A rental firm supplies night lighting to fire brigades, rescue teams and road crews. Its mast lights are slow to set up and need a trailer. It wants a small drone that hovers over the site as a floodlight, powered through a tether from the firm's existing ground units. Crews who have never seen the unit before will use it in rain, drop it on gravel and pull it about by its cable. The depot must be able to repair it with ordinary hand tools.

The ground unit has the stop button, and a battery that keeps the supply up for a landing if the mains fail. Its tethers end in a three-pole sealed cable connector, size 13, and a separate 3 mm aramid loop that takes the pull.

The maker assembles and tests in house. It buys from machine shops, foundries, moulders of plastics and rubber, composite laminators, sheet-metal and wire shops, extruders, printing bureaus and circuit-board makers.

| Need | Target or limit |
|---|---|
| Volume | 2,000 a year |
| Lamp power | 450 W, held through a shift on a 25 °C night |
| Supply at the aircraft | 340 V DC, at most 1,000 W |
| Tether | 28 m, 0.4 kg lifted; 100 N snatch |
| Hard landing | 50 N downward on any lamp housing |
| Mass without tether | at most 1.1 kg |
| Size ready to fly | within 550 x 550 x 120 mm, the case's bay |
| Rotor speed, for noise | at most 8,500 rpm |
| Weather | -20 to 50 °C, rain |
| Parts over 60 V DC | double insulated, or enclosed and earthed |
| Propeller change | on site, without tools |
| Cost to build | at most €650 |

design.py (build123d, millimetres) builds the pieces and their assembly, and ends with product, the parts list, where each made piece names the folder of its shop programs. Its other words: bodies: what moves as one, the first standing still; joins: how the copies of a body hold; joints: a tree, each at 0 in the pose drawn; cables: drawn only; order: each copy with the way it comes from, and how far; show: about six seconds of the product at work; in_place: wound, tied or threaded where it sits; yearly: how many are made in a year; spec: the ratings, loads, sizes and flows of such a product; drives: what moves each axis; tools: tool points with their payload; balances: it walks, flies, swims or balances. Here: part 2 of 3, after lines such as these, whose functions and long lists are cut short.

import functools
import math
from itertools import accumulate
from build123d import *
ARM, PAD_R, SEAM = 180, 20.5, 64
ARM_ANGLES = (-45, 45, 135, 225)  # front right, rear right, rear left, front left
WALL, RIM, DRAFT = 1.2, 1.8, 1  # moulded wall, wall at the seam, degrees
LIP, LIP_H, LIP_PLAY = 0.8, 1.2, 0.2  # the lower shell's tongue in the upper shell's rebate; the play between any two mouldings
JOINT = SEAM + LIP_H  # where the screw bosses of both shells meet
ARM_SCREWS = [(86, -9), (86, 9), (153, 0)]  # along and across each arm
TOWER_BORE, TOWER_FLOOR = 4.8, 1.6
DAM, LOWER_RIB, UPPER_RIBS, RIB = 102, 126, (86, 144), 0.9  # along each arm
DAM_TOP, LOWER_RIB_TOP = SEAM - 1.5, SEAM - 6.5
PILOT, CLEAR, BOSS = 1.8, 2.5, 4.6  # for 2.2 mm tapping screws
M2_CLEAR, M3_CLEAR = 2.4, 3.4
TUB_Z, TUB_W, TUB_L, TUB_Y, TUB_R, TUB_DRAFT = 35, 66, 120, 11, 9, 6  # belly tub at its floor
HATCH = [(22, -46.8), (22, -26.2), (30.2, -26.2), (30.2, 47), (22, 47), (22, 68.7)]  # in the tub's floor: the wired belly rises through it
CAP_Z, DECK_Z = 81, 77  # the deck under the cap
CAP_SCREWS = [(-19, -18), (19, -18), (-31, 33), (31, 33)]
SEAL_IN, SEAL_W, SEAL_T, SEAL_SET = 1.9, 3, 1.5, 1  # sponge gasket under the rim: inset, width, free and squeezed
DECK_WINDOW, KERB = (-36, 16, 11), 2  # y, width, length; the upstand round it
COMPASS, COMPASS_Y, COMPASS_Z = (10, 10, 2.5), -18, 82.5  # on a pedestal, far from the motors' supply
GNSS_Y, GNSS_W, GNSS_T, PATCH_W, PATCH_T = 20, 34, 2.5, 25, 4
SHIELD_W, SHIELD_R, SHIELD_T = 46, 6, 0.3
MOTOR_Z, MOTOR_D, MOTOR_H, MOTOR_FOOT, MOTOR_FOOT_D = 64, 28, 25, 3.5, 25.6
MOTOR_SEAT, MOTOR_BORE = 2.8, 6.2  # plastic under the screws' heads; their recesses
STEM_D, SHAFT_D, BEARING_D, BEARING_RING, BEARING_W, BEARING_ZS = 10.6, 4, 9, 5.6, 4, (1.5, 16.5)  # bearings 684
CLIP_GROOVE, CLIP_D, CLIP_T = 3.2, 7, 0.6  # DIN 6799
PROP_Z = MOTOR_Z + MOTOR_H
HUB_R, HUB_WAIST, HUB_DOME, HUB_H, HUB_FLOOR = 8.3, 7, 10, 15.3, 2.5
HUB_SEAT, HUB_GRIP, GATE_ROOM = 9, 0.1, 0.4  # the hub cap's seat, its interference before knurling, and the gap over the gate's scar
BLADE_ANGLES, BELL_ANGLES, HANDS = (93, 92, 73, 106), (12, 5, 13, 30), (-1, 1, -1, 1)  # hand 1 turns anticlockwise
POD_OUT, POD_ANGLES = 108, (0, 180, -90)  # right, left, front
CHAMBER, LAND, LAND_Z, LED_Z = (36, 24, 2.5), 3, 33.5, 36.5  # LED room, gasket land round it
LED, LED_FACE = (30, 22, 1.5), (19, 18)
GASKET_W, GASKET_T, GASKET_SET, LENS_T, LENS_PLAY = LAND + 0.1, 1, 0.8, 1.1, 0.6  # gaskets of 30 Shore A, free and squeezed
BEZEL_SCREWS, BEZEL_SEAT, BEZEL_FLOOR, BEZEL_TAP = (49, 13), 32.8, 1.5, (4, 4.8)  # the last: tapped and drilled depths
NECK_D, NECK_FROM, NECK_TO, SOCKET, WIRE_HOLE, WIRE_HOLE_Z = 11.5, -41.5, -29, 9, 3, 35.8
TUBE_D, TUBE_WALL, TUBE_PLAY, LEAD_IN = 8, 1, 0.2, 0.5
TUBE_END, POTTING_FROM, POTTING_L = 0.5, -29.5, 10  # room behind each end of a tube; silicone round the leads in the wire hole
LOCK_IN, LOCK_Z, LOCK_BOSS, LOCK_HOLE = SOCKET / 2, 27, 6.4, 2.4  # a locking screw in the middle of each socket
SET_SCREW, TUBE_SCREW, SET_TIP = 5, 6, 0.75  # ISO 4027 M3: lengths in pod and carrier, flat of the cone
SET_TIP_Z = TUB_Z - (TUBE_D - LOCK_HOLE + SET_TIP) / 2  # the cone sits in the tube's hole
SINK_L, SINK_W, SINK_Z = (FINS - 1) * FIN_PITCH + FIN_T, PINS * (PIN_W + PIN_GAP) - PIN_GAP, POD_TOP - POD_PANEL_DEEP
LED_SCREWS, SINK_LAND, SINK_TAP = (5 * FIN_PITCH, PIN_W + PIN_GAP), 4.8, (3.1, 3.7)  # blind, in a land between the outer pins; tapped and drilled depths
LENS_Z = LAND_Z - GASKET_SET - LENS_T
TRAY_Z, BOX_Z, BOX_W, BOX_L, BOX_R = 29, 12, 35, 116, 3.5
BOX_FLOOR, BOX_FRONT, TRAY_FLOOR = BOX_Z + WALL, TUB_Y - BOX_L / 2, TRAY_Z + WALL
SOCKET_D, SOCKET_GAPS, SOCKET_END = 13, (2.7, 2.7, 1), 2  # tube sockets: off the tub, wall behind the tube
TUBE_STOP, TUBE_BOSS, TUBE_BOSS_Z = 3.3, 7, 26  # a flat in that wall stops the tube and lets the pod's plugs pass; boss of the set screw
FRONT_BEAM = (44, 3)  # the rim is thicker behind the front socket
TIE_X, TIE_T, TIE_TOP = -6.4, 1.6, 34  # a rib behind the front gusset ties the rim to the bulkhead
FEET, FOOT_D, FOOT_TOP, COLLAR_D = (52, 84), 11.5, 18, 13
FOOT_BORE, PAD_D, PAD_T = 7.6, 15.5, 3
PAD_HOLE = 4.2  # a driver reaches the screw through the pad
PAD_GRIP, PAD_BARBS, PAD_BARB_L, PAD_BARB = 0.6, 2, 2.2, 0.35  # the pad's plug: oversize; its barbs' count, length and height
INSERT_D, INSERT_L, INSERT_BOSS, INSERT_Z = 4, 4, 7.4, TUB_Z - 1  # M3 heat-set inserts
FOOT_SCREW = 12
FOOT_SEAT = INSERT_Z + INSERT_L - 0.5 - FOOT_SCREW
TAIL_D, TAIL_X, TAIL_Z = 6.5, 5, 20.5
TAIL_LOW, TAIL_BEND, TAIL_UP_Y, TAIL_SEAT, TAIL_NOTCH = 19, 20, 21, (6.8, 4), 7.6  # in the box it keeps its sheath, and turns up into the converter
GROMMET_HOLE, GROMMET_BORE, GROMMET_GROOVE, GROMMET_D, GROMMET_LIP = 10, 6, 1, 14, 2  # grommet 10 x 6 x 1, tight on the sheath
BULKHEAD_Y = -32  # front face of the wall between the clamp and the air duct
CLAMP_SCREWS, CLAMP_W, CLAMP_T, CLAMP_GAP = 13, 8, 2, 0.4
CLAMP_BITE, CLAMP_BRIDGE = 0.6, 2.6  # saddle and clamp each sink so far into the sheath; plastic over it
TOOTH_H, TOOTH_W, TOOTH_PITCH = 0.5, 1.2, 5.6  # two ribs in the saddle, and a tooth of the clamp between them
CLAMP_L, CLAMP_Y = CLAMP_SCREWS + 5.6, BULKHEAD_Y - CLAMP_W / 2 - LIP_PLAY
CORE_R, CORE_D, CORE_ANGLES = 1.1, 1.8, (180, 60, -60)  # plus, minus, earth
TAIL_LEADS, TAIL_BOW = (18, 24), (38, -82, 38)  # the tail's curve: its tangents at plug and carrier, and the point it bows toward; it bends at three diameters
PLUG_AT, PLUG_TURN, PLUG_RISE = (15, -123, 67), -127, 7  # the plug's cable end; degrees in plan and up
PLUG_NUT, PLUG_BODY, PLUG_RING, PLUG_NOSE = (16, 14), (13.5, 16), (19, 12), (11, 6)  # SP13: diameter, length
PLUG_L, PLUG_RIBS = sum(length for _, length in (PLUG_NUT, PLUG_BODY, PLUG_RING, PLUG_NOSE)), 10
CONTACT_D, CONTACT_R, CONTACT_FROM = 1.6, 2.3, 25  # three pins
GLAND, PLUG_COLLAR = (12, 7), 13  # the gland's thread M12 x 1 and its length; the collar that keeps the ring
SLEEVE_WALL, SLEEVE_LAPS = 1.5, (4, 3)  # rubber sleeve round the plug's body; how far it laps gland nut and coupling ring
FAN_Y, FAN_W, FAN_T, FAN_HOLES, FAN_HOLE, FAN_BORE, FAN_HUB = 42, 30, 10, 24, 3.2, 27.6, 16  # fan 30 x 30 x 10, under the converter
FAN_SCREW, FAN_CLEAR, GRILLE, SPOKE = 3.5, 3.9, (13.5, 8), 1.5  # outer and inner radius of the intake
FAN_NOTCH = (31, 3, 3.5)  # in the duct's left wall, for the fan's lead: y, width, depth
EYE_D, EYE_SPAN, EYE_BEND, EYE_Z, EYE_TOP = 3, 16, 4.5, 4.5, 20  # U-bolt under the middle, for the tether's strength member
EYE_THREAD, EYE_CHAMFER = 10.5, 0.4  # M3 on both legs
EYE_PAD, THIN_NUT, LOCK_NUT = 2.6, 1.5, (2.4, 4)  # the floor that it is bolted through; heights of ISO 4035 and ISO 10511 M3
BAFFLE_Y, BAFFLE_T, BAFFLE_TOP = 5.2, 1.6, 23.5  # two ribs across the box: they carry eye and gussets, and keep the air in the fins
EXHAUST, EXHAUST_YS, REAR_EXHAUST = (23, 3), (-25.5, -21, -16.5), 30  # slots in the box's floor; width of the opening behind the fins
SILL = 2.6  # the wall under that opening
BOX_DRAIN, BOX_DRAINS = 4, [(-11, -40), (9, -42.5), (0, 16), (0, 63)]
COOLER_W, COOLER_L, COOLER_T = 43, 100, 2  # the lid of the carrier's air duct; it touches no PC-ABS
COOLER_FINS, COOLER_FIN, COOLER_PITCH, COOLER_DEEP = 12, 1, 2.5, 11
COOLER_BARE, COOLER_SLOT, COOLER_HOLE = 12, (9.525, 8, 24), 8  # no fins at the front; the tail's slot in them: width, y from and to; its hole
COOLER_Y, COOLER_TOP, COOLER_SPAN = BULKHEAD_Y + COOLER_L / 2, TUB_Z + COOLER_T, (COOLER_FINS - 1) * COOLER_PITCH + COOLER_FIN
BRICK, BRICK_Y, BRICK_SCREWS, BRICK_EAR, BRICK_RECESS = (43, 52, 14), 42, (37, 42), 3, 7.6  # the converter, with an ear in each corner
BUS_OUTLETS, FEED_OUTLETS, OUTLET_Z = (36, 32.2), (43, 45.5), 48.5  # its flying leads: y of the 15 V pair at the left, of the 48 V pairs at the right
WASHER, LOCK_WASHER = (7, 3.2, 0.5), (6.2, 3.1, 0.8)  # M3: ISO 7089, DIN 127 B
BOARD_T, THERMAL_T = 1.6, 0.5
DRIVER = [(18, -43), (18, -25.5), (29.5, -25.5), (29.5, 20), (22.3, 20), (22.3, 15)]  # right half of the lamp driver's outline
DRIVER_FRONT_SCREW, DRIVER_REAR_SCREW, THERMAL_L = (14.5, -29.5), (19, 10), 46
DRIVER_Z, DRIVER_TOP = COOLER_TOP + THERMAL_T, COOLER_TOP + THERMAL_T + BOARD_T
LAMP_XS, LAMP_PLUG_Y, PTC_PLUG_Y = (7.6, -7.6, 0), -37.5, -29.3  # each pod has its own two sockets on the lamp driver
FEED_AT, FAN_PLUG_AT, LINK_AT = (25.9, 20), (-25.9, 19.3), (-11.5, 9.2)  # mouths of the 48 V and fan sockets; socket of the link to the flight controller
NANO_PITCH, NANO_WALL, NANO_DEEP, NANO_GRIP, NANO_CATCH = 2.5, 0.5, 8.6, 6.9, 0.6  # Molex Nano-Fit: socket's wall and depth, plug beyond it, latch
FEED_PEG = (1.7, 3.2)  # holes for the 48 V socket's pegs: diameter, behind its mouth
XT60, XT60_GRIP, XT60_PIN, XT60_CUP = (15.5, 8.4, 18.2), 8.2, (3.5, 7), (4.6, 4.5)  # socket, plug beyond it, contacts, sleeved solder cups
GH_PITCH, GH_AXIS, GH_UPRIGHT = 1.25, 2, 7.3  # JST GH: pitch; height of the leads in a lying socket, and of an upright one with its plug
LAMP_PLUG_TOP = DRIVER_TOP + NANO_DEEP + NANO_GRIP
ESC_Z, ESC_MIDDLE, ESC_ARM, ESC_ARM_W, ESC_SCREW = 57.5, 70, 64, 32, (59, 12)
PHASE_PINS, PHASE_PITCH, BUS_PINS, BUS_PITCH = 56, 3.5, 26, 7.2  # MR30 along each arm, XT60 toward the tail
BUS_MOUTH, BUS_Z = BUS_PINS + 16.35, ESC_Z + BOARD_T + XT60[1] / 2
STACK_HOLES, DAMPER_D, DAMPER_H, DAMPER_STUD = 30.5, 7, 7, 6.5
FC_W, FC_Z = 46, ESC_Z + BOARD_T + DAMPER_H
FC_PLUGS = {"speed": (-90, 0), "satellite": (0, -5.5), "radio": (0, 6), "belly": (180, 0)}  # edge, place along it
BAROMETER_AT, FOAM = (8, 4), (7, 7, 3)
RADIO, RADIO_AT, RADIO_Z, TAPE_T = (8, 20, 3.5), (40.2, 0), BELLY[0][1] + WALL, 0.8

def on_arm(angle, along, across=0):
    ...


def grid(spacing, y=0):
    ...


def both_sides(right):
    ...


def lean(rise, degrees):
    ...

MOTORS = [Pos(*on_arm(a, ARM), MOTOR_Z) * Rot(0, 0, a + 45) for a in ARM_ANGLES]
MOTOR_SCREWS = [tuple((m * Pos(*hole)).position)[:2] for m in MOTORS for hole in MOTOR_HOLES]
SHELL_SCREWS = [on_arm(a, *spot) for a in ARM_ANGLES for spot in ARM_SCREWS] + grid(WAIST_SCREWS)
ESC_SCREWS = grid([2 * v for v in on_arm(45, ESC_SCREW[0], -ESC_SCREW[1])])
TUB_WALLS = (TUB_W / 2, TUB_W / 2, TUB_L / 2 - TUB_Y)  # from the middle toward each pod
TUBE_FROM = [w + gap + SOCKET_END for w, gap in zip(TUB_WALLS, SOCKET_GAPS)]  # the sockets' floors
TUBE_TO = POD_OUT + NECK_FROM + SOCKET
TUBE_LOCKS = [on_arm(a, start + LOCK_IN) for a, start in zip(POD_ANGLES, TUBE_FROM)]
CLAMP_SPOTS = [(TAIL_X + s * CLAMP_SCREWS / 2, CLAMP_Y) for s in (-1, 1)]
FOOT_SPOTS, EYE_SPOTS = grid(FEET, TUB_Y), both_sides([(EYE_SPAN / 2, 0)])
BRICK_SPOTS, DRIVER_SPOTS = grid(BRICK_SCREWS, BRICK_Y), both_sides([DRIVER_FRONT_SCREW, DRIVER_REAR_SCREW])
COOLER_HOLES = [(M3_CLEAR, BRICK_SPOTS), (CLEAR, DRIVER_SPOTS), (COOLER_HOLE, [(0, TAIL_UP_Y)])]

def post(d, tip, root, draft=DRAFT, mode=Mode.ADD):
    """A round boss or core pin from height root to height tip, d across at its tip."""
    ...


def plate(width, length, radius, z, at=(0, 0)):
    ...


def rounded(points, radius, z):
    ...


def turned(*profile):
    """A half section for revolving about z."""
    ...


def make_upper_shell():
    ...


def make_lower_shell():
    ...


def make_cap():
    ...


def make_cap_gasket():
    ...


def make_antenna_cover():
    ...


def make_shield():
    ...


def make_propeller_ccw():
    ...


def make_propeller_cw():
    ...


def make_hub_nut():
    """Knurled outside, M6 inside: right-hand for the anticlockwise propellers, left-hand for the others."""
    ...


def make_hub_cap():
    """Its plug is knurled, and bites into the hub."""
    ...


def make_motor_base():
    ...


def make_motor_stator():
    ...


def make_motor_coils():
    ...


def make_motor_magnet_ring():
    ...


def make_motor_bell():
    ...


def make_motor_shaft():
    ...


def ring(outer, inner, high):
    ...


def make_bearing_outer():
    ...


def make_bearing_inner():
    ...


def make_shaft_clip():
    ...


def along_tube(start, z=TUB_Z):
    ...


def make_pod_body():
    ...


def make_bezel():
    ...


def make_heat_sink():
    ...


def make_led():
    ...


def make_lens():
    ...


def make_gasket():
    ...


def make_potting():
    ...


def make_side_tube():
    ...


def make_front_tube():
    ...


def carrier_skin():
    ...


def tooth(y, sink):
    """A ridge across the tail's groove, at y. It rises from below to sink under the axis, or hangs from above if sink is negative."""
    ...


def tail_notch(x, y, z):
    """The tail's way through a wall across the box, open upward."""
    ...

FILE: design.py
def carrier_walls():
    """What stands in the carrier's room."""
    with BuildPart() as walls:
        for x in (WALL / 2 - BOX_W / 2 - 0.1, BOX_W / 2 - WALL / 2 + 0.1):  # the duct rises to the cooler
            extrude(plate(WALL + 0.2, TUB_Y + TUB_L / 2 - BULKHEAD_Y, 0.2, TRAY_FLOOR, (x, (TUB_Y + TUB_L / 2 + BULKHEAD_Y) / 2)), TUB_Z - TRAY_FLOOR, taper=DRAFT)
        extrude(plate(BOX_W - WALL, WALL, 0.2, TUB_Z, (0, BULKHEAD_Y + WALL / 2)), BOX_Z - TUB_Z, taper=-DRAFT / 2)
        add(tail_notch(TAIL_X, BULKHEAD_Y, TAIL_Z), mode=Mode.SUBTRACT)
        for y in (-BAFFLE_Y, BAFFLE_Y):
            extrude(plate(BOX_W, BAFFLE_T, 0.2, BAFFLE_TOP, (0, y)), BOX_Z - BAFFLE_TOP, taper=-DRAFT / 2)
            add(tail_notch(0, y, TAIL_LOW), mode=Mode.SUBTRACT)
        extrude(plate(BOX_W, 2 * BAFFLE_Y, 0.2, BOX_Z), EYE_PAD)
        extrude(plate(BOX_W, 2 * SILL, 0.2, BAFFLE_TOP, (0, TUB_Y + BOX_L / 2)), BOX_Z - BAFFLE_TOP, taper=-DRAFT / 2)
        with BuildPart():  # saddle for the tail
            extrude(plate(CLAMP_SCREWS, CLAMP_W + 0.8, 0.3, BOX_FLOOR, (TAIL_X, CLAMP_Y + 0.3)), TAIL_Z - 1 - BOX_FLOOR, taper=DRAFT)
            with Locations((TAIL_X, CLAMP_Y, TAIL_Z + CLAMP_BITE)):
                Cylinder(TAIL_D / 2, 2 * CLAMP_W, rotation=(90, 0, 0), mode=Mode.SUBTRACT)
            add([Pos(TAIL_X, CLAMP_Y, TAIL_Z) * tooth(s * TOOTH_PITCH / 2, TAIL_D / 2 - CLAMP_BITE - TOOTH_H) for s in (-1, 1)])
        with Locations(*CLAMP_SPOTS):
            post(BOSS, TAIL_Z, BOX_FLOOR)
        with Locations(*BRICK_SPOTS):
            post(INSERT_BOSS, TUB_Z, BOX_FLOOR, DRAFT / 2)
        with Locations(*DRIVER_SPOTS):
            post(BOSS, TUB_Z, BOX_FLOOR, DRAFT / 2)
        with Locations(*FOOT_SPOTS):
            post(6.4, INSERT_Z, TRAY_FLOOR)
        extrude(plate(FRONT_BEAM[0], 2 * FRONT_BEAM[1], 2, TUB_Z, (0, TUB_Y - TUB_L / 2)), TRAY_Z - TUB_Z, taper=-DRAFT)
        extrude(plate(TIE_T, BULKHEAD_Y + WALL / 2 - BOX_FRONT, 0.2, TIE_TOP, (TIE_X, (BULKHEAD_Y + WALL / 2 + BOX_FRONT) / 2)), BOX_Z - TIE_TOP, taper=-DRAFT / 2)
    return walls.part


@functools.cache
def carrier_room():
    with BuildPart() as room:
        extrude(plate(TUB_W - 2 * WALL, TUB_L - 2 * WALL, TUB_R - WALL, TUB_Z, (0, TUB_Y)), TRAY_FLOOR - TUB_Z, taper=TUB_DRAFT)
        extrude(plate(BOX_W - 2 * WALL, BOX_L - 2 * WALL, BOX_R - WALL, TRAY_FLOOR, (0, TUB_Y)), BOX_FLOOR - TRAY_FLOOR, taper=DRAFT)
        add(carrier_walls(), mode=Mode.SUBTRACT)
        with Locations(*CLAMP_SPOTS):
            post(PILOT, BOX_FLOOR, TAIL_Z, 0)
        with Locations(*DRIVER_SPOTS):
            post(PILOT, TRAY_Z, TUB_Z, 0)
        with Locations(*BRICK_SPOTS):
            post(INSERT_D, TRAY_FLOOR, TUB_Z, 0)
        extrude(plate(REAR_EXHAUST, 6, 0.5, BAFFLE_TOP, (0, TUB_Y + TUB_L / 2 - 1)), TUB_Z - BAFFLE_TOP, taper=-3)
        extrude(plate(4 * WALL, FAN_NOTCH[1], 0.5, TUB_Z, (-BOX_W / 2, FAN_NOTCH[0])), -FAN_NOTCH[2], taper=3)
        for angle, wall, gap in zip(POD_ANGLES, TUB_WALLS, SOCKET_GAPS):  # troughs for the pods' leads and plugs
            with Locations(Rot(0, 0, angle) * along_tube(0).location):
                post(TUBE_D + TUBE_PLAY, wall + gap, wall - 4, 0)
    return room.part


def carrier_holes():
    """The holes that open downward."""
    with BuildPart() as holes:
        with Locations(*FOOT_SPOTS):
            post(COLLAR_D - 2 * WALL - 0.6, TRAY_Z, FOOT_TOP, DRAFT / 2)
            post(M3_CLEAR, INSERT_Z, TRAY_Z, DRAFT / 2)
        with Locations(*EYE_SPOTS):
            post(M3_CLEAR, BOX_Z + EYE_PAD, BOX_Z)
        with Locations(*TUBE_LOCKS):  # cored for the tap's drill
            post(2.2, TUB_Z - TUBE_D / 2 - 1, TUBE_BOSS_Z)
        with Locations(*both_sides([DRIVER_FRONT_SCREW])):  # these bosses and the saddle are cored out
            post(BOSS - 2 * WALL, TRAY_Z - 2 * WALL, BOX_Z, DRAFT / 2)
        extrude(plate(TAIL_D, CLAMP_W - 2 * WALL, 0.8, BOX_Z, (TAIL_X, CLAMP_Y)), TAIL_Z - TAIL_D / 2 - WALL - BOX_Z, taper=DRAFT)
        with BuildSketch(Plane.XY.offset(BOX_Z)):
            with Locations((0, FAN_Y)):  # intake grille
                Circle(GRILLE[0])
                Circle(GRILLE[1], mode=Mode.SUBTRACT)
                for turn in (45, -45):
                    Rectangle(FAN_W, SPOKE, rotation=turn, mode=Mode.SUBTRACT)
            with Locations(*grid((FAN_HOLES, FAN_HOLES), FAN_Y)):
                Circle(FAN_CLEAR / 2)
            with Locations(*[(0, y) for y in EXHAUST_YS]):
                SlotOverall(*EXHAUST)
            with Locations(*BOX_DRAINS):
                Circle(BOX_DRAIN / 2)
        extrude(amount=WALL)
    return holes.part


def socket_core(k):
    """The bore for a pod's tube and the way on for its plugs."""
    floor, mouth = TUBE_FROM[k], TUBE_FROM[k] + SOCKET
    with BuildPart() as core:
        with Locations(Rot(0, 0, POD_ANGLES[k]) * along_tube(0).location):
            post(TUBE_D + TUBE_PLAY, floor - SOCKET_END, mouth, DRAFT / 2)
            post(TUBE_D + TUBE_PLAY, mouth - LEAD_IN, mouth, 45)
        with Locations(Rot(0, 0, POD_ANGLES[k]) * Pos(floor, 0, TUB_Z + TUBE_STOP)):
            Box(2 * SOCKET_END, TUBE_D, TUBE_D, align=(Align.MAX, Align.CENTER, Align.MIN), mode=Mode.SUBTRACT)
    return core.part


def tail_hole():
    return Solid.make_cylinder(GROMMET_HOLE / 2, 4, Plane((TAIL_X, BOX_FRONT - 1, TAIL_Z), z_dir=(0, 1, 0)))


def make_carrier():
    with BuildPart() as carrier:
        add(carrier_skin())
        add([carrier_room(), carrier_holes(), tail_hole(), *[socket_core(k) for k in range(3)]], mode=Mode.SUBTRACT)
        with Locations(*TUBE_LOCKS):
            post(3, TUB_Z, TUBE_BOSS_Z, 0, Mode.SUBTRACT)  # M3
    return carrier.part


def make_tether_eye():
    with BuildPart() as eye:
        with BuildLine(Plane.XZ) as path:
            FilletPolyline((-EYE_SPAN / 2, EYE_TOP), (-EYE_SPAN / 2, EYE_Z), (EYE_SPAN / 2, EYE_Z), (EYE_SPAN / 2, EYE_TOP), radius=EYE_BEND)
        with BuildSketch(Plane.XY.offset(EYE_TOP)):
            with Locations((-EYE_SPAN / 2, 0)):
                Circle(EYE_D / 2)
        sweep(path=path.wire())
        chamfer(eye.edges().group_by(Axis.Z)[-1], EYE_CHAMFER)
    return eye.part


def make_foot():
    with BuildPart() as foot:
        post(FOOT_D - 0.2, PAD_T, FOOT_TOP, DRAFT / 2)
        post(COLLAR_D - 2 * WALL - 0.8, TRAY_Z, FOOT_TOP, DRAFT / 2)
        chamfer(foot.edges().group_by(Axis.Z)[-1], 0.4)
        post(FOOT_BORE, FOOT_TOP - 2, PAD_T, DRAFT / 2, Mode.SUBTRACT)
        post(MOTOR_BORE, FOOT_SEAT, FOOT_TOP - 2, DRAFT / 2, Mode.SUBTRACT)
        post(M3_CLEAR, TRAY_Z, FOOT_SEAT, DRAFT / 2, Mode.SUBTRACT)
    return foot.part


def make_foot_pad():
    with BuildPart() as pad:
        post(PAD_D, PAD_T, 0, 0)
        fillet(pad.edges().filter_by(GeomType.CIRCLE), 1)
        r, top = (FOOT_BORE + PAD_GRIP) / 2, PAD_T + PAD_BARBS * PAD_BARB_L
        barbs = [point for k in range(PAD_BARBS) for point in ((r, PAD_T + k * PAD_BARB_L), (r + PAD_BARB, PAD_T + k * PAD_BARB_L + PAD_BARB))]
        revolve(turned((0, PAD_T), *barbs, (r, top - PAD_GRIP), (r - PAD_GRIP, top), (0, top)), Axis.Z)
        post(PAD_HOLE, 0, top, 0, Mode.SUBTRACT)
    return pad.part


def make_tail_clamp():
    """Its origin lies on the cable's axis."""
    bridge = TAIL_D / 2 + CLAMP_BRIDGE - CLAMP_BITE
    with BuildPart() as clamp:
        extrude(plate(CLAMP_L, CLAMP_W, 2.5, CLAMP_GAP), CLAMP_T, taper=DRAFT)
        extrude(plate(CLAMP_SCREWS - BOSS, CLAMP_W - 0.2, 0.6, CLAMP_GAP + CLAMP_T), bridge - CLAMP_GAP - CLAMP_T, taper=DRAFT)
        # A tab shuts the bulkhead's notch over the tail
        extrude(plate(CLAMP_SCREWS - BOSS - 0.2, WALL + 0.2, 0.5, bridge, (0, (CLAMP_W - WALL) / 2 - 0.3)), TUB_Z - TAIL_Z - bridge, taper=DRAFT / 2)
        with Locations((0, 0, -CLAMP_BITE)):
            Cylinder(TAIL_D / 2, CLAMP_W, rotation=(90, 0, 0), mode=Mode.SUBTRACT)
        add(tooth(0, CLAMP_BITE + TOOTH_H - TAIL_D / 2))
        with GridLocations(CLAMP_SCREWS, 0, 2, 1):
            post(CLEAR, CLAMP_GAP, CLAMP_GAP + CLAMP_T, mode=Mode.SUBTRACT)
    return clamp.part


# ---- Tail and plug ----
PLUG_WAY = Vector(*on_arm(PLUG_TURN, 1), lean(1, PLUG_RISE)).normalized()


def tail_path():
    start, wall = Vector(PLUG_AT), Vector(TAIL_X, BOX_FRONT - 2, TAIL_Z)
    saddle, middle, swing = Vector(TAIL_X, BULKHEAD_Y, TAIL_Z), Vector(0, 1 - BAFFLE_Y, TAIL_LOW), Vector(0, (1 - BAFFLE_Y - BULKHEAD_Y) / 3)
    foot, head = Vector(0, TAIL_UP_Y - TAIL_BEND, TAIL_LOW), Vector(0, TAIL_UP_Y, TAIL_LOW + TAIL_BEND)
    with BuildLine() as path:
        Line(start + PLUG_WAY * PLUG_NUT[1], start)
        Bezier(start, start - PLUG_WAY * TAIL_LEADS[0], TAIL_BOW, wall - Vector(0, TAIL_LEADS[1]), wall)
        Line(wall, saddle)
        Bezier(saddle, saddle + swing, middle - swing, middle)
        Line(middle, foot)
        TangentArc(foot, head, tangent=(0, 1, 0))
        Line(head, (0, TAIL_UP_Y, COOLER_TOP + TAIL_SEAT[1]))
    return path.wire()


def make_tail():
    """The sheath is filled round its three cores, which are among the cables."""
    with BuildPart() as tail:
        with BuildSketch(Plane(tail_path() @ 0, z_dir=-PLUG_WAY)):
            Circle(TAIL_D / 2)
        sweep(path=tail_path())
    return tail.part


def ribbed_sleeve(sizes, bore, mouth, deep, z):
    d, length = sizes
    with BuildPart() as sleeve:
        post(d - 1.2, z + length, z, 0)
        fillet(sleeve.edges().filter_by(GeomType.CIRCLE), 1.2)
        with BuildSketch(Plane.XY.offset(z + 2)):
            with PolarLocations(d / 2 - 0.7, PLUG_RIBS):
                RectangleRounded(1.4, 2.4, 0.5)
        extrude(amount=length - 4)
        post(bore, z + length, z, 0, Mode.SUBTRACT)
        post(mouth, z + length - deep, z + length, 0, Mode.SUBTRACT)
    return sleeve.part


def make_plug_nut():
    return ribbed_sleeve(PLUG_NUT, TAIL_D, *GLAND, 0)


def make_plug_ring():
    return ribbed_sleeve(PLUG_RING, PLUG_NOSE[0], PLUG_COLLAR, PLUG_RING[1] - 2, PLUG_NUT[1] + PLUG_BODY[1])


def make_plug_body():
    shoulder, mouth = PLUG_NUT[1] + PLUG_BODY[1], PLUG_L
    with BuildPart() as body:
        post(PLUG_BODY[0], shoulder, PLUG_NUT[1], 0)
        post(GLAND[0], PLUG_NUT[1] - GLAND[1] + 1, PLUG_NUT[1], 0)
        post(TAIL_D, PLUG_NUT[1], 0, 0, Mode.SUBTRACT)
        post(PLUG_COLLAR, shoulder + 4, shoulder + 2, 0)
        post(PLUG_NOSE[0], mouth, shoulder, 0)
        chamfer(body.edges().group_by(Axis.Z)[-1], 0.4)
        post(PLUG_NOSE[0] - 2.2, mouth - 5, mouth, 0, Mode.SUBTRACT)
        post(GLAND[0] - 3, CONTACT_FROM + 4, PLUG_NUT[1], 0, Mode.SUBTRACT)
        with PolarLocations(CONTACT_R, len(CORE_ANGLES), CORE_ANGLES[0]):
            post(CONTACT_D, mouth, CONTACT_FROM, 0, Mode.SUBTRACT)
    return body.part


def make_plug_sleeve():
    """The second insulation round the contacts, kept in place by gland nut and coupling ring."""
    back, front = PLUG_NUT[1], PLUG_NUT[1] + PLUG_BODY[1] - LIP_PLAY
    body, nut, collar = PLUG_BODY[0] / 2, PLUG_NUT[0] / 2 + LIP_PLAY, PLUG_RING[0] / 2 + LIP_PLAY
    with BuildPart() as sleeve:
        revolve(turned((nut, back - SLEEVE_LAPS[0]), (nut + SLEEVE_WALL, back - SLEEVE_LAPS[0]), (nut + SLEEVE_WALL, front - 2 * SLEEVE_WALL),
                       (collar + SLEEVE_WALL, front - SLEEVE_WALL), (collar + SLEEVE_WALL, front + SLEEVE_LAPS[1]), (collar, front + SLEEVE_LAPS[1]),
                       (collar, front), (body, front), (body, back), (nut, back)), Axis.Z)
    return sleeve.part


def make_plug_contact():
    with BuildPart() as pin:
        post(CONTACT_D, PLUG_L - 0.8, CONTACT_FROM, 0)
        fillet(pin.edges().group_by(Axis.Z)[-1], 0.5)
        post(CONTACT_D + 0.8, CONTACT_FROM + 4, CONTACT_FROM, 0)  # solder cup
    return pin.part


def make_grommet():
    """The panel's outer face lies on z = 0."""
    with BuildPart() as grommet:
        with Locations((0, 0, GROMMET_LIP / 2), (0, 0, -GROMMET_GROOVE - GROMMET_LIP / 2)):
            Cylinder(GROMMET_D / 2, GROMMET_LIP)
        fillet(grommet.edges().filter_by(GeomType.CIRCLE), 0.4 * GROMMET_LIP)
        post(GROMMET_HOLE, -GROMMET_GROOVE, 0, 0)
        post(GROMMET_BORE, -GROMMET_GROOVE - GROMMET_LIP, GROMMET_LIP, 0, Mode.SUBTRACT)
        fillet(grommet.edges().filter_by(GeomType.CIRCLE).filter_by(lambda e: abs(e.radius - GROMMET_BORE / 2) < 0.01), 0.2 * GROMMET_LIP)
    return grommet.part


# ---- Electrics ----
def cooler_profile():
    """The extruded section across x; the base lies on z = 0 and the fins hang below."""
    points = [(COOLER_W / 2, 0), (COOLER_W / 2, COOLER_T), (-COOLER_W / 2, COOLER_T), (-COOLER_W / 2, 0)]
    for x in (k * COOLER_PITCH - COOLER_SPAN / 2 for k in range(COOLER_FINS)):
        points += [(x, 0), (x, -COOLER_DEEP), (x + COOLER_FIN, -COOLER_DEEP), (x + COOLER_FIN, 0)]
    return points


def make_cooler():
    wide, start, end = COOLER_SLOT
    with BuildPart() as cooler:
        extrude(turned(*cooler_profile()), COOLER_L / 2, both=True)
        with Locations((0, COOLER_BARE - COOLER_L / 2, 0)):
            Box(COOLER_W, COOLER_L, COOLER_DEEP, align=(Align.CENTER, Align.MAX, Align.MAX), mode=Mode.SUBTRACT)
        with BuildSketch():
            with Locations((0, (start + end) / 2 - COOLER_Y)):
                SlotCenterToCenter(end - start, wide, rotation=90)
        extrude(amount=-COOLER_DEEP, mode=Mode.SUBTRACT)
        for d, spots in COOLER_HOLES:
            with Locations(*[(x, y - COOLER_Y) for x, y in spots]):
                post(d, COOLER_T, 0, 0, Mode.SUBTRACT)
    return cooler.part


def make_converter():
    with BuildPart() as brick:
        extrude(plate(*BRICK[:2], 2, 0), BRICK[2])
        chamfer(brick.edges().group_by(Axis.Z)[-1], 0.5)
        with BuildSketch(Plane.XY.offset(BRICK_EAR)):
            with Locations(*grid([spacing + BRICK_RECESS for spacing in BRICK_SCREWS])):
                RectangleRounded(2 * BRICK_RECESS, 2 * BRICK_RECESS, BRICK_RECESS / 2)
        extrude(amount=BRICK[2], mode=Mode.SUBTRACT)
        with Locations(*grid(BRICK_SCREWS)):
            post(M3_CLEAR, BRICK_EAR, 0, 0, Mode.SUBTRACT)
        with Locations((0, TAIL_UP_Y - BRICK_Y)):
            post(*TAIL_SEAT, 0, 0, Mode.SUBTRACT)
    return brick.part


def nano_size(rows):
    return 2 * (NANO_PITCH + NANO_WALL), rows * NANO_PITCH + 2 * NANO_WALL


def make_nano_socket(rows):
    """Two ways a row. The mouth lies on z = 0 and the catch toward +y; its pins aren't drawn"""
    wide, high = nano_size(rows)
    with BuildPart() as socket:
        extrude(plate(wide, high, 0.2, 0), -NANO_DEEP)
        extrude(plate(wide - 2 * NANO_WALL, high - 2 * NANO_WALL, 0.2, 0), -NANO_GRIP, mode=Mode.SUBTRACT)
        with BuildSketch(Plane.YZ):
            Polygon((high / 2, -0.8), (high / 2, -2.2), (high / 2 + NANO_CATCH, -2.2), align=None)
        extrude(amount=NANO_PITCH / 2, both=True)
    return socket.part


def make_nano_plug(rows):
    wide, high = nano_size(rows)
    face, arm = high / 2, high / 2 + NANO_CATCH + 0.1
    with BuildPart() as plug:
        extrude(plate(wide - 2 * NANO_WALL - 0.1, high - 2 * NANO_WALL - 0.1, 0.2, 0), 0.1 - NANO_GRIP)
        extrude(plate(wide - NANO_WALL, high, 0.2, 0), NANO_GRIP)
        with BuildSketch(Plane.YZ):  # latch
            Polygon((face, 3.5), (arm, 3.5), (arm, -2.25), (face + 0.1, -2.25), (arm, -3.8), (arm + 0.7, -3.8), (arm + 0.7, NANO_GRIP), (arm, NANO_GRIP), (arm, 4.3), (face, 4.3), align=None)
        extrude(amount=NANO_PITCH / 2, both=True)
    return plug.part


def xt60_outline(inset):
    """Two cut corners key it."""
    with BuildSketch() as outline:
        Rectangle(XT60[0] - 2 * inset, XT60[1] - 2 * inset)
        chamfer(outline.vertices().group_by(Axis.X)[0], 2 - inset / 2)
    return outline.sketch


def make_bus_socket():
    """The mouth lies on z = 0; its legs aren't drawn"""
    with BuildPart() as socket:
        extrude(xt60_outline(0), -XT60[2])
        extrude(xt60_outline(0.9), -XT60_GRIP, mode=Mode.SUBTRACT)
        with GridLocations(BUS_PITCH, 0, 2, 1):
            post(XT60_PIN[0], XT60_PIN[1] - XT60_GRIP, -XT60_GRIP, 0)
    return socket.part


def make_bus_plug():
    with BuildPart() as plug:
        extrude(xt60_outline(0), XT60_GRIP)
        extrude(xt60_outline(1), 0.2 - XT60_GRIP)
        with GridLocations(BUS_PITCH, 0, 2, 1):
            post(XT60_CUP[0], XT60_GRIP + XT60_CUP[1], XT60_GRIP, 0)
            post(XT60_PIN[0], 0, -XT60_GRIP, 0, Mode.SUBTRACT)
    return plug.part


def make_lock_washer():
    with BuildPart() as washer:
        add(ring(*LOCK_WASHER))
        Box(LOCK_WASHER[0], 0.3, 2, align=(Align.MIN, Align.CENTER, Align.CENTER), mode=Mode.SUBTRACT)
    return washer.part


def make_thermal_pad():
    with BuildPart() as pad:
        extrude(plate(COOLER_W, THERMAL_L, 2, 0, (0, BULKHEAD_Y + THERMAL_L / 2)), THERMAL_T)
        with Locations(*DRIVER_SPOTS):
            post(3, THERMAL_T, 0, 0, Mode.SUBTRACT)
    return pad.part


def make_lamp_driver():
    with BuildPart() as board:
        extrude(rounded(both_sides(DRIVER), 1, 0), BOARD_T)
        with Locations(*DRIVER_SPOTS):
            post(2.7, BOARD_T, 0, 0, Mode.SUBTRACT)
        with Locations(*both_sides([(NANO_PITCH / 2, 0)])):
            with Locations((FEED_AT[0], FEED_AT[1] - FEED_PEG[1])):
                post(FEED_PEG[0], BOARD_T, 0, 0, Mode.SUBTRACT)
    return board.part


def make_speed_controller():
    with BuildPart() as board:
        with BuildSketch() as outline:
            Rectangle(ESC_MIDDLE, ESC_MIDDLE)
            for turn in (45, -45):
                Rectangle(2 * ESC_ARM, ESC_ARM_W, rotation=turn)
            fillet(outline.vertices(), 2)
        extrude(amount=BOARD_T)
        with Locations(*ESC_SCREWS):
            post(2.7, BOARD_T, 0, 0, Mode.SUBTRACT)
        with Locations(*grid((STACK_HOLES, STACK_HOLES))):
            post(3.2, BOARD_T, 0, 0, Mode.SUBTRACT)
        with Locations(*both_sides([(BUS_PITCH / 2, BUS_PINS)])):
            post(2.8, BOARD_T, 0, 0, Mode.SUBTRACT)  # legs of the XT60
    return board.part


def make_flight_controller():
    with BuildPart() as board:
        extrude(plate(FC_W, FC_W, 4, 0), BOARD_T)
        with Locations(*grid((STACK_HOLES, STACK_HOLES))):
            post(3.2, BOARD_T, 0, 0, Mode.SUBTRACT)
    return board.part


def make_damper():
    with BuildPart() as damper:
        revolve(turned((0, -DAMPER_STUD), (1.5, -DAMPER_STUD), (1.5, 0), (DAMPER_D / 2 - 0.5, 0), (DAMPER_D / 2, 1), (DAMPER_D / 2, DAMPER_H - 1), (DAMPER_D / 2 - 0.5, DAMPER_H),
                       (1.5, DAMPER_H), (1.5, DAMPER_H - 5), (0, DAMPER_H - 5)), Axis.Z)
    return damper.part


def make_receiver():
    with BuildPart() as module:
        extrude(plate(GNSS_W, GNSS_W, 3, 0), GNSS_T)
        extrude(plate(PATCH_W, PATCH_W, 2.5, GNSS_T), PATCH_T)
        with Locations((1.5, 0)):
            post(2, GNSS_T + PATCH_T + 0.4, GNSS_T, 0)  # feed point
    return module.part


def make_compass():
    with BuildPart() as module:
        extrude(plate(*COMPASS[:2], 1, 0), 1)
        extrude(plate(3, 3, 0.2, 1), COMPASS[2] - 1)
    return module.part


def make_foam():
    with BuildPart() as foam:
        extrude(plate(*FOAM[:2], 0.8, 0), FOAM[2])
    return foam.part


def make_radio():
    with BuildPart() as module:
        extrude(plate(*RADIO[:2], 0.8, 0), 1)
        extrude(plate(RADIO[0] - 1.5, RADIO[1] - 7, 0.5, 1), RADIO[2] - 1)
    return module.part


def make_tape():
    with BuildPart() as tape:
        extrude(plate(*RADIO[:2], 0.8, 0), TAPE_T)
    return tape.part


def make_fan():
    # It blows upward, past its struts; frame and rotor are one solid
    middle, span = (FAN_BORE + FAN_HUB) / 4, (FAN_BORE - FAN_HUB) / 2
    with BuildPart() as fan:
        extrude(plate(FAN_W, FAN_W, 2.5, 0), FAN_T)
        post(FAN_BORE, FAN_T, 0, 0, Mode.SUBTRACT)
        with Locations(*grid((FAN_HOLES, FAN_HOLES))):
            post(FAN_HOLE, FAN_T, 0, 0, Mode.SUBTRACT)
        post(FAN_HUB, FAN_T, 0.5, 0)
        with Locations((0, 0, FAN_T)):
            with PolarLocations(middle, 3, -90):
                Box(span + 1, 3.4, 1.8, align=(Align.CENTER, Align.CENTER, Align.MAX))
        with Locations((0, 0, FAN_T / 2 - 0.8)):
            with PolarLocations(middle - 0.8, 7):
                Box(span, 8, 0.5, rotation=(40, 0, 0))
    return fan.part


# ---- Fasteners ----
def pan_screw(d, length, head, high, point):
    with BuildPart() as screw:
        tip = 0.2 if point > d / 2 else d / 2 - point
        revolve(turned((0, -length), (tip, -length), (d / 2, point - length), (d / 2, 0), (head / 2, 0), (head / 2, high / 2), (head * 0.3, high), (0, high)), Axis.Z)
        with Locations((0, 0, high)):
            for turn in (0, 90):
                Box(head / 2, d / 5, high, rotation=(0, 0, turn), mode=Mode.SUBTRACT)
    return screw.part


def make_m2_screw(length):
    return pan_screw(2, length, 4, 1.6, 0.24)


def make_m3_screw(length):
    return pan_screw(3, length, 5.6, 2.4, 0.36)


def make_tapping_screw(length):
    return pan_screw(2.2, length, 4.2, 1.8, 1.76)


def make_fan_screw():
    return pan_screw(FAN_SCREW, 9.5, 6.6, 2.9, 2.8)


def make_set_screw(length):
    with BuildPart() as screw:
        revolve(turned((0, -length), (SET_TIP / 2, -length), (1.5, 1.5 - SET_TIP / 2 - length), (1.5, 0), (0, 0)), Axis.Z)
        with BuildSketch():
            RegularPolygon(1.5 / 2, 6, major_radius=False)
        extrude(amount=-2, mode=Mode.SUBTRACT)
    return screw.part


def make_washer():
    return ring(*WASHER)


def make_nut(high, overall=0):
    with BuildPart() as nut:
        with BuildSketch():
            RegularPolygon(5.5 / 2, 6, major_radius=False)
        extrude(amount=high)
        if overall:
            post(4.4, overall, high, 14)  # the collar with the nylon ring
        post(3, max(high, overall), 0, 0, Mode.SUBTRACT)
    return nut.part

def make_insert():
    with BuildPart() as insert:
        post(INSERT_D, -INSERT_L, 0, 0)
        post(3, -INSERT_L, 0, 0, Mode.SUBTRACT)
    return insert.part


UPWARD = Rot(180, 0, 0)  # a screw that is driven from below
PODS = [Rot(0, 0, a) * Pos(POD_OUT, 0) for a in POD_ANGLES]
ROTORS = [Pos(*on_arm(a, ARM), MOTOR_Z) * Rot(0, 0, turn) for a, turn in zip(ARM_ANGLES, BELL_ANGLES)]
PROPS = [Pos(*on_arm(a, ARM), PROP_Z) * Rot(0, 0, turn) for a, turn in zip(ARM_ANGLES, BLADE_ANGLES)]
PLUG = Plane(PLUG_AT, x_dir=Vector(0, 0, 1).cross(PLUG_WAY), z_dir=PLUG_WAY).location
CONTACTS = [PLUG * Pos(*on_arm(a, CONTACT_R)) for a in CORE_ANGLES]
STACK_SPOTS = grid((STACK_HOLES, STACK_HOLES))
AFT = Rot(0, 0, 180) * Rot(90, 0, 0)  # a socket that opens toward the tail, latch up
LAMP_MOUTHS = [Pos(x, LAMP_PLUG_Y, DRIVER_TOP + NANO_DEEP) * Rot(0, 0, 180) for x in LAMP_XS]
FEED_MOUTH, BUS_SOCKET = Pos(*FEED_AT, DRIVER_TOP + nano_size(2)[1] / 2) * AFT, Pos(0, BUS_MOUTH, BUS_Z) * Rot(-90, 0, 0)

if __name__ == "__main__":
    base, stator, coils, magnets, bell, shaft = make_motor_base(), make_motor_stator(), make_motor_coils(), make_motor_magnet_ring(), make_motor_bell(), make_motor_shaft()
    outer, inner, clip, hub_nut, hub_cap = make_bearing_outer(), make_bearing_inner(), make_shaft_clip(), make_hub_nut(), make_hub_cap()
    pod, bezel, sink, led, lens, gasket, side_tube = make_pod_body(), make_bezel(), make_heat_sink(), make_led(), make_lens(), make_gasket(), make_side_tube()
    foot, foot_pad, insert, damper, nut = make_foot(), make_foot_pad(), make_insert(), make_damper(), make_nut(*LOCK_NUT)
    m2x5, m2x6, m3x6, m3x10, foot_screw = make_m2_screw(5), make_m2_screw(6), make_m3_screw(6), make_m3_screw(10), make_m3_screw(FOOT_SCREW)
    short, medium, long, fan_screw = make_tapping_screw(6.5), make_tapping_screw(8), make_tapping_screw(9.5), make_fan_screw()
    potting, set_screw, tube_screw, washer, lock_washer = make_potting(), make_set_screw(SET_SCREW), make_set_screw(TUBE_SCREW), make_washer(), make_lock_washer()
    thin_nut, lamp_socket, lamp_plug = make_nut(THIN_NUT), make_nano_socket(1), make_nano_plug(1)
    squeeze = (GASKET_T - GASKET_SET) / 2
    assembly = Compound(children=[
        Location() * make_lower_shell(),  # Lower shell-1
        Location() * make_upper_shell(),  # Upper shell-1
        Location() * make_cap(),  # Cap-1
        Pos(0, 0, CAP_Z - SEAL_SET) * make_cap_gasket(),  # Cap gasket-1
        Location() * make_antenna_cover(),  # Antenna cover-1
        *[Pos(x, y, JOINT - TOWER_FLOOR) * UPWARD * medium for x, y in SHELL_SCREWS],  # Shell screw
        *[Pos(x, y, DECK_Z - WALL) * UPWARD * short for x, y in CAP_SCREWS],  # Cap screw
        *[at * base for at in MOTORS],  # Motor base
        *[at * stator for at in MOTORS],  # Motor stator
        *[at * coils for at in MOTORS],  # Motor coils
        *[at * Pos(0, 0, z) * outer for at in MOTORS for z in BEARING_ZS],  # Motor bearing outer ring
        *[at * Pos(0, 0, z) * inner for at in ROTORS for z in BEARING_ZS],  # Motor bearing inner ring
        *[at * magnets for at in ROTORS],  # Motor magnet ring
        *[at * bell for at in ROTORS],  # Motor bell
        *[at * shaft for at in ROTORS],  # Motor shaft
        *[at * Pos(0, 0, BEARING_ZS[0] - CLIP_T) * clip for at in ROTORS],  # Motor shaft clip
        *[Pos(x, y, MOTOR_Z - MOTOR_SEAT) * UPWARD * m3x6 for x, y in MOTOR_SCREWS],  # Motor screw
        *[at * make_propeller_cw() for at in PROPS[0::2]],  # Propeller CW
        *[at * make_propeller_ccw() for at in PROPS[1::2]],  # Propeller CCW
        *[at * Pos(0, 0, HUB_FLOOR) * hub_nut for at in PROPS[0::2]],  # Left-hand hub nut
        *[at * Pos(0, 0, HUB_FLOOR) * hub_nut for at in PROPS[1::2]],  # Right-hand hub nut
        *[at * Pos(0, 0, HUB_H + GATE_ROOM) * hub_cap for at in PROPS[0::2]],  # Blue hub cap
        *[at * Pos(0, 0, HUB_H + GATE_ROOM) * hub_cap for at in PROPS[1::2]],  # Silver hub cap
        *[at * pod for at in PODS],  # Pod body
        *[at * bezel for at in PODS],  # Bezel
        *[at * Pos(0, 0, SINK_Z) * sink for at in PODS],  # Heat sink
        *[at * Pos(0, 0, LED_Z) * led for at in PODS],  # LED array
        *[at * Pos(0, 0, LENS_Z) * lens for at in PODS],  # Lens
        *[at * Pos(0, 0, z - squeeze) * gasket for at in PODS for z in (LENS_Z + LENS_T, LENS_Z - GASKET_SET)],  # Lens gasket
        *[at * Pos(x, y, LED_Z - LED[2]) * UPWARD * m2x6 for at in PODS for x, y in grid(LED_SCREWS)],  # LED screw
        *[at * Pos(x, y, BEZEL_SEAT - BEZEL_FLOOR) * UPWARD * m2x5 for at in PODS for x, y in grid(BEZEL_SCREWS)],  # Bezel screw
        *[at * potting for at in PODS],  # Lead potting
        *[Rot(0, 0, a) * Pos(TUBE_FROM[0] + TUBE_END, 0, TUB_Z) * side_tube for a in POD_ANGLES[:2]],  # Side tube
        Rot(0, 0, POD_ANGLES[2]) * Pos(TUBE_FROM[2] + TUBE_END, 0, TUB_Z) * make_front_tube(),  # Front tube-1
        *[at * Pos(NECK_FROM + LOCK_IN, 0, SET_TIP_Z - SET_SCREW) * UPWARD * set_screw for at in PODS],  # Pod set screw
        *[Pos(x, y, SET_TIP_Z - TUBE_SCREW) * UPWARD * tube_screw for x, y in TUBE_LOCKS],  # Tube screw
        Location() * make_carrier(),  # Carrier-1
        *[Pos(x, y, INSERT_Z) * UPWARD * insert for x, y in FOOT_SPOTS],  # Insert
        *[Pos(x, y) * foot for x, y in FOOT_SPOTS],  # Foot
        *[Pos(x, y) * foot_pad for x, y in FOOT_SPOTS],  # Foot pad
        *[Pos(x, y, FOOT_SEAT) * UPWARD * foot_screw for x, y in FOOT_SPOTS],  # Foot screw
        Location() * make_tail(),  # Tail cable-1
        PLUG * make_plug_body(),  # Plug body-1
        *[at * make_plug_contact() for at in CONTACTS],  # Plug contact
        PLUG * make_plug_nut(),  # Plug gland nut-1
        PLUG * make_plug_ring(),  # Plug coupling ring-1
        PLUG * make_plug_sleeve(),  # Plug sleeve-1
        Pos(TAIL_X, BOX_FRONT + lean(TRAY_Z - TAIL_Z, DRAFT) + (WALL - GROMMET_GROOVE) / 2, TAIL_Z) * Rot(90, 0, 0) * make_grommet(),  # Grommet-1
        Pos(TAIL_X, CLAMP_Y, TAIL_Z) * make_tail_clamp(),  # Tail clamp-1
        *[Pos(x, y, TAIL_Z + CLAMP_GAP + CLAMP_T) * medium for x, y in CLAMP_SPOTS],  # Clamp screw
        Location() * make_tether_eye(),  # Tether eye-1
        *[Pos(x, y, BOX_Z - THIN_NUT) * thin_nut for x, y in EYE_SPOTS],  # Eye nut
        *[Pos(x, y, BOX_Z + EYE_PAD) * washer for x, y in EYE_SPOTS],  # Eye washer
        *[Pos(x, y, BOX_Z + EYE_PAD + WASHER[2]) * nut for x, y in EYE_SPOTS],  # Eye lock nut
        Pos(0, FAN_Y, BOX_FLOOR) * make_fan(),  # Fan-1
        *[Pos(x, y, BOX_Z) * UPWARD * fan_screw for x, y in grid((FAN_HOLES, FAN_HOLES), FAN_Y)],  # Fan screw
        *[Pos(x, y, TUB_Z) * insert for x, y in BRICK_SPOTS],  # Converter insert
        Pos(0, COOLER_Y, TUB_Z) * make_cooler(),  # Cooler-1
        Pos(0, BRICK_Y, COOLER_TOP) * make_converter(),  # Converter-1
        *[Pos(x, y, COOLER_TOP + BRICK_EAR) * lock_washer for x, y in BRICK_SPOTS],  # Converter lock washer
        *[Pos(x, y, COOLER_TOP + BRICK_EAR + LOCK_WASHER[2]) * m3x10 for x, y in BRICK_SPOTS],  # Converter screw
        Pos(0, 0, COOLER_TOP) * make_thermal_pad(),  # Thermal pad-1
        Pos(0, 0, DRIVER_Z) * make_lamp_driver(),  # Lamp driver board-1
        *[Pos(x, y, DRIVER_TOP) * long for x, y in DRIVER_SPOTS],  # Driver screw
        *[at * lamp_socket for at in LAMP_MOUTHS],  # Lamp socket
        *[at * lamp_plug for at in LAMP_MOUTHS],  # Lamp plug
        FEED_MOUTH * make_nano_socket(2),  # Feed socket-1
        FEED_MOUTH * make_nano_plug(2),  # Feed plug-1
        BUS_SOCKET * make_bus_socket(),  # Bus socket-1
        BUS_SOCKET * make_bus_plug(),  # Bus plug-1
        Pos(0, 0, ESC_Z) * make_speed_controller(),  # Speed controller board-1
        *[Pos(x, y, ESC_Z + BOARD_T) * long for x, y in ESC_SCREWS],  # Board screw
        *[Pos(x, y, ESC_Z + BOARD_T) * damper for x, y in STACK_SPOTS],  # Damper
        *[Pos(x, y, ESC_Z) * UPWARD * nut for x, y in STACK_SPOTS],  # Damper nut
        Pos(0, 0, FC_Z) * make_flight_controller(),  # Flight controller board-1
        *[Pos(x, y, FC_Z + BOARD_T) * m3x6 for x, y in STACK_SPOTS],  # Damper screw
        Pos(*BAROMETER_AT, FC_Z + BOARD_T) * make_foam(),  # Barometer foam-1
        Pos(0, COMPASS_Y, COMPASS_Z) * make_compass(),  # Compass-1
        Pos(0, GNSS_Y, DECK_Z) * make_shield(),  # Shield-1
        Pos(0, GNSS_Y, DECK_Z + SHIELD_T) * make_receiver(),  # Satellite receiver-1
        Pos(*RADIO_AT, RADIO_Z) * make_tape(),  # Foam tape-1
        Pos(*RADIO_AT, RADIO_Z + TAPE_T) * make_radio(),  # Radio-1
    ])


def copies(name, count, first=1):
    return [f"{name}-{k}" for k in range(first, first + count)]


def made(folder, material, finish, **more):
    return {"folder": folder, "material": material, "finish": finish, **more}


def bought(name, material, finish, grams, **more):
    return {"bought": name, "material": material, "finish": finish, "grams": grams, **more}


def thread(d, pitch, x, y, z0, z1, male=False):
    return {"male": male, "d": d, "pitch": pitch, "from": [x, y, z0], "to": [x, y, z1]}


def put(names, way, travel):
    return {"put": [names] if isinstance(names, str) else names, "from": list(way), "travel": travel}


UP, DOWN = (0, 0, 1), (0, 0, -1)
ROTOR_NAMES = ("front right rotor", "rear right rotor", "rear left rotor", "front left rotor")
MOTOR = "sensorless brushless outrunner motor 2212, 920 KV, 15 A, 12N14P, bearings 684, shaft M6 (left-hand and right-hand set)"
TETHER_PLUG = "sealed circular cable plug SP13 type, 3 pins, 350 V peak, 13 A, IP68"
BLUE, BLACK = "#0b55d6 plastic", "#26282b plastic"
TUBES = ("Side tube-1", "Side tube-2", "Front tube-1")
DRIVER_SOCKETS = [*copies("Lamp socket", 3), "Feed socket-1"]


def propeller_set(k):
    """Propeller, hub nut and hub cap of rotor k."""
    names = ("Propeller CCW", "Right-hand hub nut", "Silver hub cap") if HANDS[k] > 0 else ("Propeller CW", "Left-hand hub nut", "Blue hub cap")
    return [f"{name}-{k // 2 + 1}" for name in names]


def motor_turning(k):
    return [f"Motor {name}-{k + 1}" for name in ("magnet ring", "bell", "shaft", "shaft clip")] + copies("Motor bearing inner ring", 2, 2 * k + 1)


def motor_standing(k):
    return [f"Motor {name}-{k + 1}" for name in ("base", "stator", "coils")] + copies("Motor bearing outer ring", 2, 2 * k + 1)


def pod_steps(k):
    return {"group": f"pod {k + 1}", "steps": [
        {"put": [f"Pod body-{k + 1}"]}, put(f"Heat sink-{k + 1}", UP, 10), put(f"LED array-{k + 1}", DOWN, 15), put(copies("LED screw", 4, 4 * k + 1), DOWN, 15),
        {"put": [f"Lead potting-{k + 1}"], "in_place": "poured"},  # once the leads are soldered to the LED
        put(f"Lens gasket-{2 * k + 1}", DOWN, 10), put(f"Lens-{k + 1}", DOWN, 10), put(f"Lens gasket-{2 * k + 2}", DOWN, 10), put(f"Bezel-{k + 1}", DOWN, 12),
        put(copies("Bezel screw", 4, 4 * k + 1), DOWN, 12), put(TUBES[k], (*on_arm(POD_ANGLES[k], -1), 0), 15), put(f"Pod set screw-{k + 1}", DOWN, 10)]}


def station(point, heading):
    return ["airframe", [round(v, 2) for v in point], [round(v, 3) for v in heading]]


def side_by_side(d, colours, way, across, spots):
    """Leads along a way of points and headings. spots: where each lies, across and up from the way."""
    leads, side = [[] for _ in colours], Vector(across)
    for point, heading in way:
        side = (side - heading * side.dot(heading)).normalized()
        for lead, (a, b) in zip(leads, spots):
            lead.append(station(point + side * a + heading.cross(side) * b, heading))
    return [{"d": d, "finish": f"{colour} rubber", "through": lead} for colour, lead in zip(colours, leads)]


def loom(d, colours, corners, across=(0.6, 0.7, 0.4), rows=1, radius=0):
    """Leads in straight runs from corner to corner, bent at three diameters or more."""
    columns, pitch = len(colours) // rows, GH_PITCH if rows == 1 else d + 0.05
    spots = [((k % columns - (columns - 1) / 2) * pitch, (k // columns - (rows - 1) / 2) * pitch) for k in range(len(colours))]
    corners, radius = [Vector(p) for p in corners], radius or 3 * d + 0.1
    headings = [(b - a).normalized() for a, b in zip(corners, corners[1:])]
    way = [(corners[0], headings[0])]
    for corner, u, v in zip(corners[1:], headings, headings[1:]):
        half = u.get_angle(v) / 2
        middle = corner + (v - u).normalized() * radius * (1 / math.cos(math.radians(half)) - 1)
        way += [(corner - u * lean(radius, half), u), (middle, (u + v).normalized()), (corner + v * lean(radius, half), v)]
    return side_by_side(d, colours, way + [(corners[-1], headings[-1])], across, spots)


def twisted(degrees, leads, steps=8):
    """The leads turn about each other in their last run, so that each meets its own pin."""
    start, end = (sum((Vector(lead["through"][k][1]) for lead in leads), Vector()) / len(leads) for k in (-2, -1))
    run = end - start
    for lead in leads:
        spot = Vector(lead["through"].pop()[1]) - end
        for share in (k / steps for k in range(1, steps + 1)):
            turn, rate = degrees * share ** 2 * (3 - 2 * share), math.radians(degrees) * 6 * share * (1 - share)
            off = spot.rotate(Axis((0, 0, 0), run), turn)
            lead["through"].append(station(start + run * share + off, (run + run.normalized().cross(off) * rate).normalized()))
    return leads


def phase_leads(angle):
    """They run between the screw towers, over the dam, down into a drip loop outboard of it and round the last tower to the windings."""
    leads, z = [], ESC_Z + BOARD_T + 2.6
    for k, colour in zip((-1, 0, 1), ("black", "red", "yellow")):
        way = [(PHASE_PINS + 3, PHASE_PITCH * k, z), (ARM_SCREWS[0][0] - 8, PHASE_PITCH * k, z), (DAM, 2 * k, DAM_TOP + 1.4), (DAM + 11, 2 * k, DAM_TOP - 5),
               (ARM_SCREWS[2][0] - 4, (-5, 4.6, 6.4)[k + 1], MOTOR_Z + 0.5), (ARM_SCREWS[2][0] + 4, (-5, 4.6, 6.4)[k + 1], MOTOR_Z + 0.8),
               (ARM - 15, (-2.3, 0.9, 2.7)[k + 1], MOTOR_Z + 1.7), (ARM - 9.9, 1.6 * k, MOTOR_Z + 3.6)]
        leads += loom(1.6, [colour], [(*on_arm(angle, r, across), z) for r, across, z in way], radius=8)
    return leads


def lamp_leads(k):
    """Two power leads and the PTC's twin lead: through the tube, forward in the carrier's tray, up beside the lamp driver and down into the pod's own plugs."""
    angle, x, side, low, arch = POD_ANGLES[k], LAMP_XS[k], (1, -1, 1)[k], TUB_Z - 2, LAMP_PLUG_TOP + 4.2
    lane, nose, ptc_arch = side * 20.2, HATCH[0][1] + 1.8, DRIVER_TOP + GH_UPRIGHT + 4

    def tube(across, up):
        stations = ((POD_OUT - LED[0] / 2, WIRE_HOLE_Z - 0.8), (POD_OUT - CHAMBER[0] / 2 - 1, WIRE_HOLE_Z), (TUBE_TO - 1, WIRE_HOLE_Z), (TUBE_FROM[k] - 2, low))
        return [(*on_arm(angle, r, across), z + up) for r, z in stations]

    leads = []
    for s, colour in zip((-1, 1), TWO):
        a, pin = 0.68 * s, (x + s * NANO_PITCH / 2, LAMP_PLUG_Y)
        if k < 2:
            way = [*tube(-a, -0.35), (lane + a, -side * a, low - 0.35), (lane + a, -40, low - 0.35), (lane + a, -40, arch - 15), (pin[0] + side * 4, nose - 1, arch)]
        else:
            way = [*tube(a, -0.35), (a, nose, low - 0.35), (a, nose, arch - 12), (pin[0], nose - 2.5, arch)]
        leads += loom(1.3, [colour], way + [(*pin, arch), (*pin, LAMP_PLUG_TOP)])
    if k < 2:
        way = [*tube(0, 0.8), (lane, 0, low + 0.8), (lane, -37.5, low + 0.8), (lane, -37.5, ptc_arch)]
    else:
        way = [*tube(0, 0.8)[:3], (2.4, nose, low + 0.2), (LAMP_XS[0] / 2, nose, ptc_arch), (LAMP_XS[0] / 2, LAMP_PLUG_Y + 3, ptc_arch)]
    return leads + loom(1, ["white"], way + [(x, PTC_PLUG_Y, ptc_arch), (x, PTC_PLUG_Y, DRIVER_TOP + GH_UPRIGHT)])


def bus_lead(k):
    """Minus, then plus: from the XT60 round the tail to the converter's left side. The loop lets the plug draw out and the belly drop."""
    x, radius, cups = (k - 0.5) * BUS_PITCH, 11 + 3.7 * k, BUS_MOUTH + XT60_GRIP + XT60_CUP[1]
    back, left, y = cups + radius + 1, -BRICK[0] / 2 - radius - 0.3, BUS_OUTLETS[k]
    return loom(3.6, [TWO[1 - k]], [(x, cups, BUS_Z), (x, back, BUS_Z), (left, back, OUTLET_Z + 8), (left, y, OUTLET_Z), (-BRICK[0] / 2, y, OUTLET_Z)], radius=radius)


def feed_lead(column, row):
    x, z = FEED_AT[0] + (column - 0.5) * NANO_PITCH, DRIVER_TOP + NANO_WALL + (row + 0.5) * NANO_PITCH
    y, high = FEED_OUTLETS[column], OUTLET_Z + (row - 1) * NANO_PITCH
    return loom(1.6, [TWO[1 - row]], [(x, FEED_AT[1] + NANO_GRIP, z), (x, FEED_AT[1] + NANO_GRIP + 4, z), (x + 4, y, high), (BRICK[0] / 2, y, high)])


def fc_socket(name, out=0.0, across=0.0):
    edge, place = FC_PLUGS[name]
    return *on_arm(edge, FC_W / 2 - 0.6 + out, place + across), FC_Z + BOARD_T + GH_AXIS


def satellite_leads():
    """They leave the socket's six pins in one row, and gather into two for the loop and the deck's window."""
    pins = SEVEN[:6]
    leads = loom(0.9, pins[0::2] + pins[1::2],
                 [fc_socket("satellite", 10), fc_socket("satellite", 15), (37, -30, 73), (18, -49, 73), (-16, -49, 73), (-16, DECK_WINDOW[0], 72), (0, DECK_WINDOW[0], 72),
                  (0, DECK_WINDOW[0], 80.9), (11, -23, 80.9), (11, -8, DECK_Z + 1.6), (11, GNSS_Y - GNSS_W / 2, DECK_Z + 1.6)], ALONG_Y, 2, 4)
    for k, lead in enumerate(lead for pair in zip(leads[:3], leads[3:]) for lead in pair):
        (_, gathered, heading), pin = lead["through"][0], (k - (len(pins) - 1) / 2) * GH_PITCH
        parted = (*fc_socket("satellite", 3.5, pin)[:2], gathered[2])
        lead["through"][:0] = [station(fc_socket("satellite", 0, pin), heading), station(parted, heading)]
    return leads


def tail_cores():
    """From the plug's contacts, inside the sheath all the way, into the converter's potting."""
    path, across = tail_path(), Vector(UP).cross(PLUG_WAY)
    way = [(path @ (step / 48), path % (step / 48)) for step in range(49)]
    cores = side_by_side(CORE_D, ("brown", "blue", "green"), way, across, [on_arm(-a, CORE_R) for a in CORE_ANGLES])
    for core, contact in zip(cores, CONTACTS):
        core["through"].insert(0, ["airframe", [round(v, 2) for v in (contact * Pos(0, 0, CONTACT_FROM)).position], core["through"][0][2]])
    return cores


# Rails
#   340 V DC, 3 A: ground unit, tether, plug, tail, converter. The tail's sheath runs unbroken into the converter's potting, which holds the input fuse and the earth core's
#     bond to the case; nothing else in the aircraft carries over 48 V. The cut-out that the user resets is the ground unit's.
#   15 V, 45 A, and 65 A for 10 s: converter, 4 mm2 pair, XT60, shunt, speed controller.
#   48 V, 10 A: converter, two 0.5 mm2 pairs, Nano-Fit 2 x 2, lamp driver.
#   5 V, 2 A and 3.3 V: made from 15 V on the flight controller.
# Loads and inputs
#   Four motors, 10 A and 15 A peak: a three-phase stage each on the speed controller, MR30, three 0.8 mm2 leads in the arm. No encoder and no brake: back EMF is read, and holds them to 8,500 rpm.
#     Over 60 A or 16.5 V a comparator pulls the four timers' break inputs, so the motors coast and can neither overload the converter nor pump its rail up.
#   Three LED arrays, 36 V 4.2 A: a channel, a 5 A fuse and a Nano-Fit 1 x 2 each on the lamp driver, two leads in the tube. They are off until the flight controller drives
#     the dimming line, and lose 15 W for each amp that the motors draw over 30 A.
#     Each array's PTC (twin lead, JST GH) sets its channel's current without software: 60 % at 65 C, none at 80 C or with a broken lead.
#   Fan, 5 V 0.5 A: switched on the flight controller, through the link and the lamp driver. It takes about 1.1 W/K from the cooler: 40 W of loss at full light is 86 C
#     on a 50 C day. An NTC on the lamp driver, beside the converter, has the flight controller shed the lamps at 85 C and land at 95 C.
#   Satellite receiver, compass (through the receiver) and radio: 5 V and data from the flight controller, JST GH. The receiver's lead lets the top lift 70 mm.
#   Stop: the ground unit's latching button cuts the 340 V, and with it drives and lamps. Its backup battery feeds the tether for a landing if the mains fail.
# The JST GH and MR30 leads end at their sockets without their plugs' housings
SEVEN = ("red", "black", "white", "yellow", "green", "blue", "grey")
FOUR, TWO, ALONG_Y = SEVEN[:4], SEVEN[:2], (0, 1, 0)
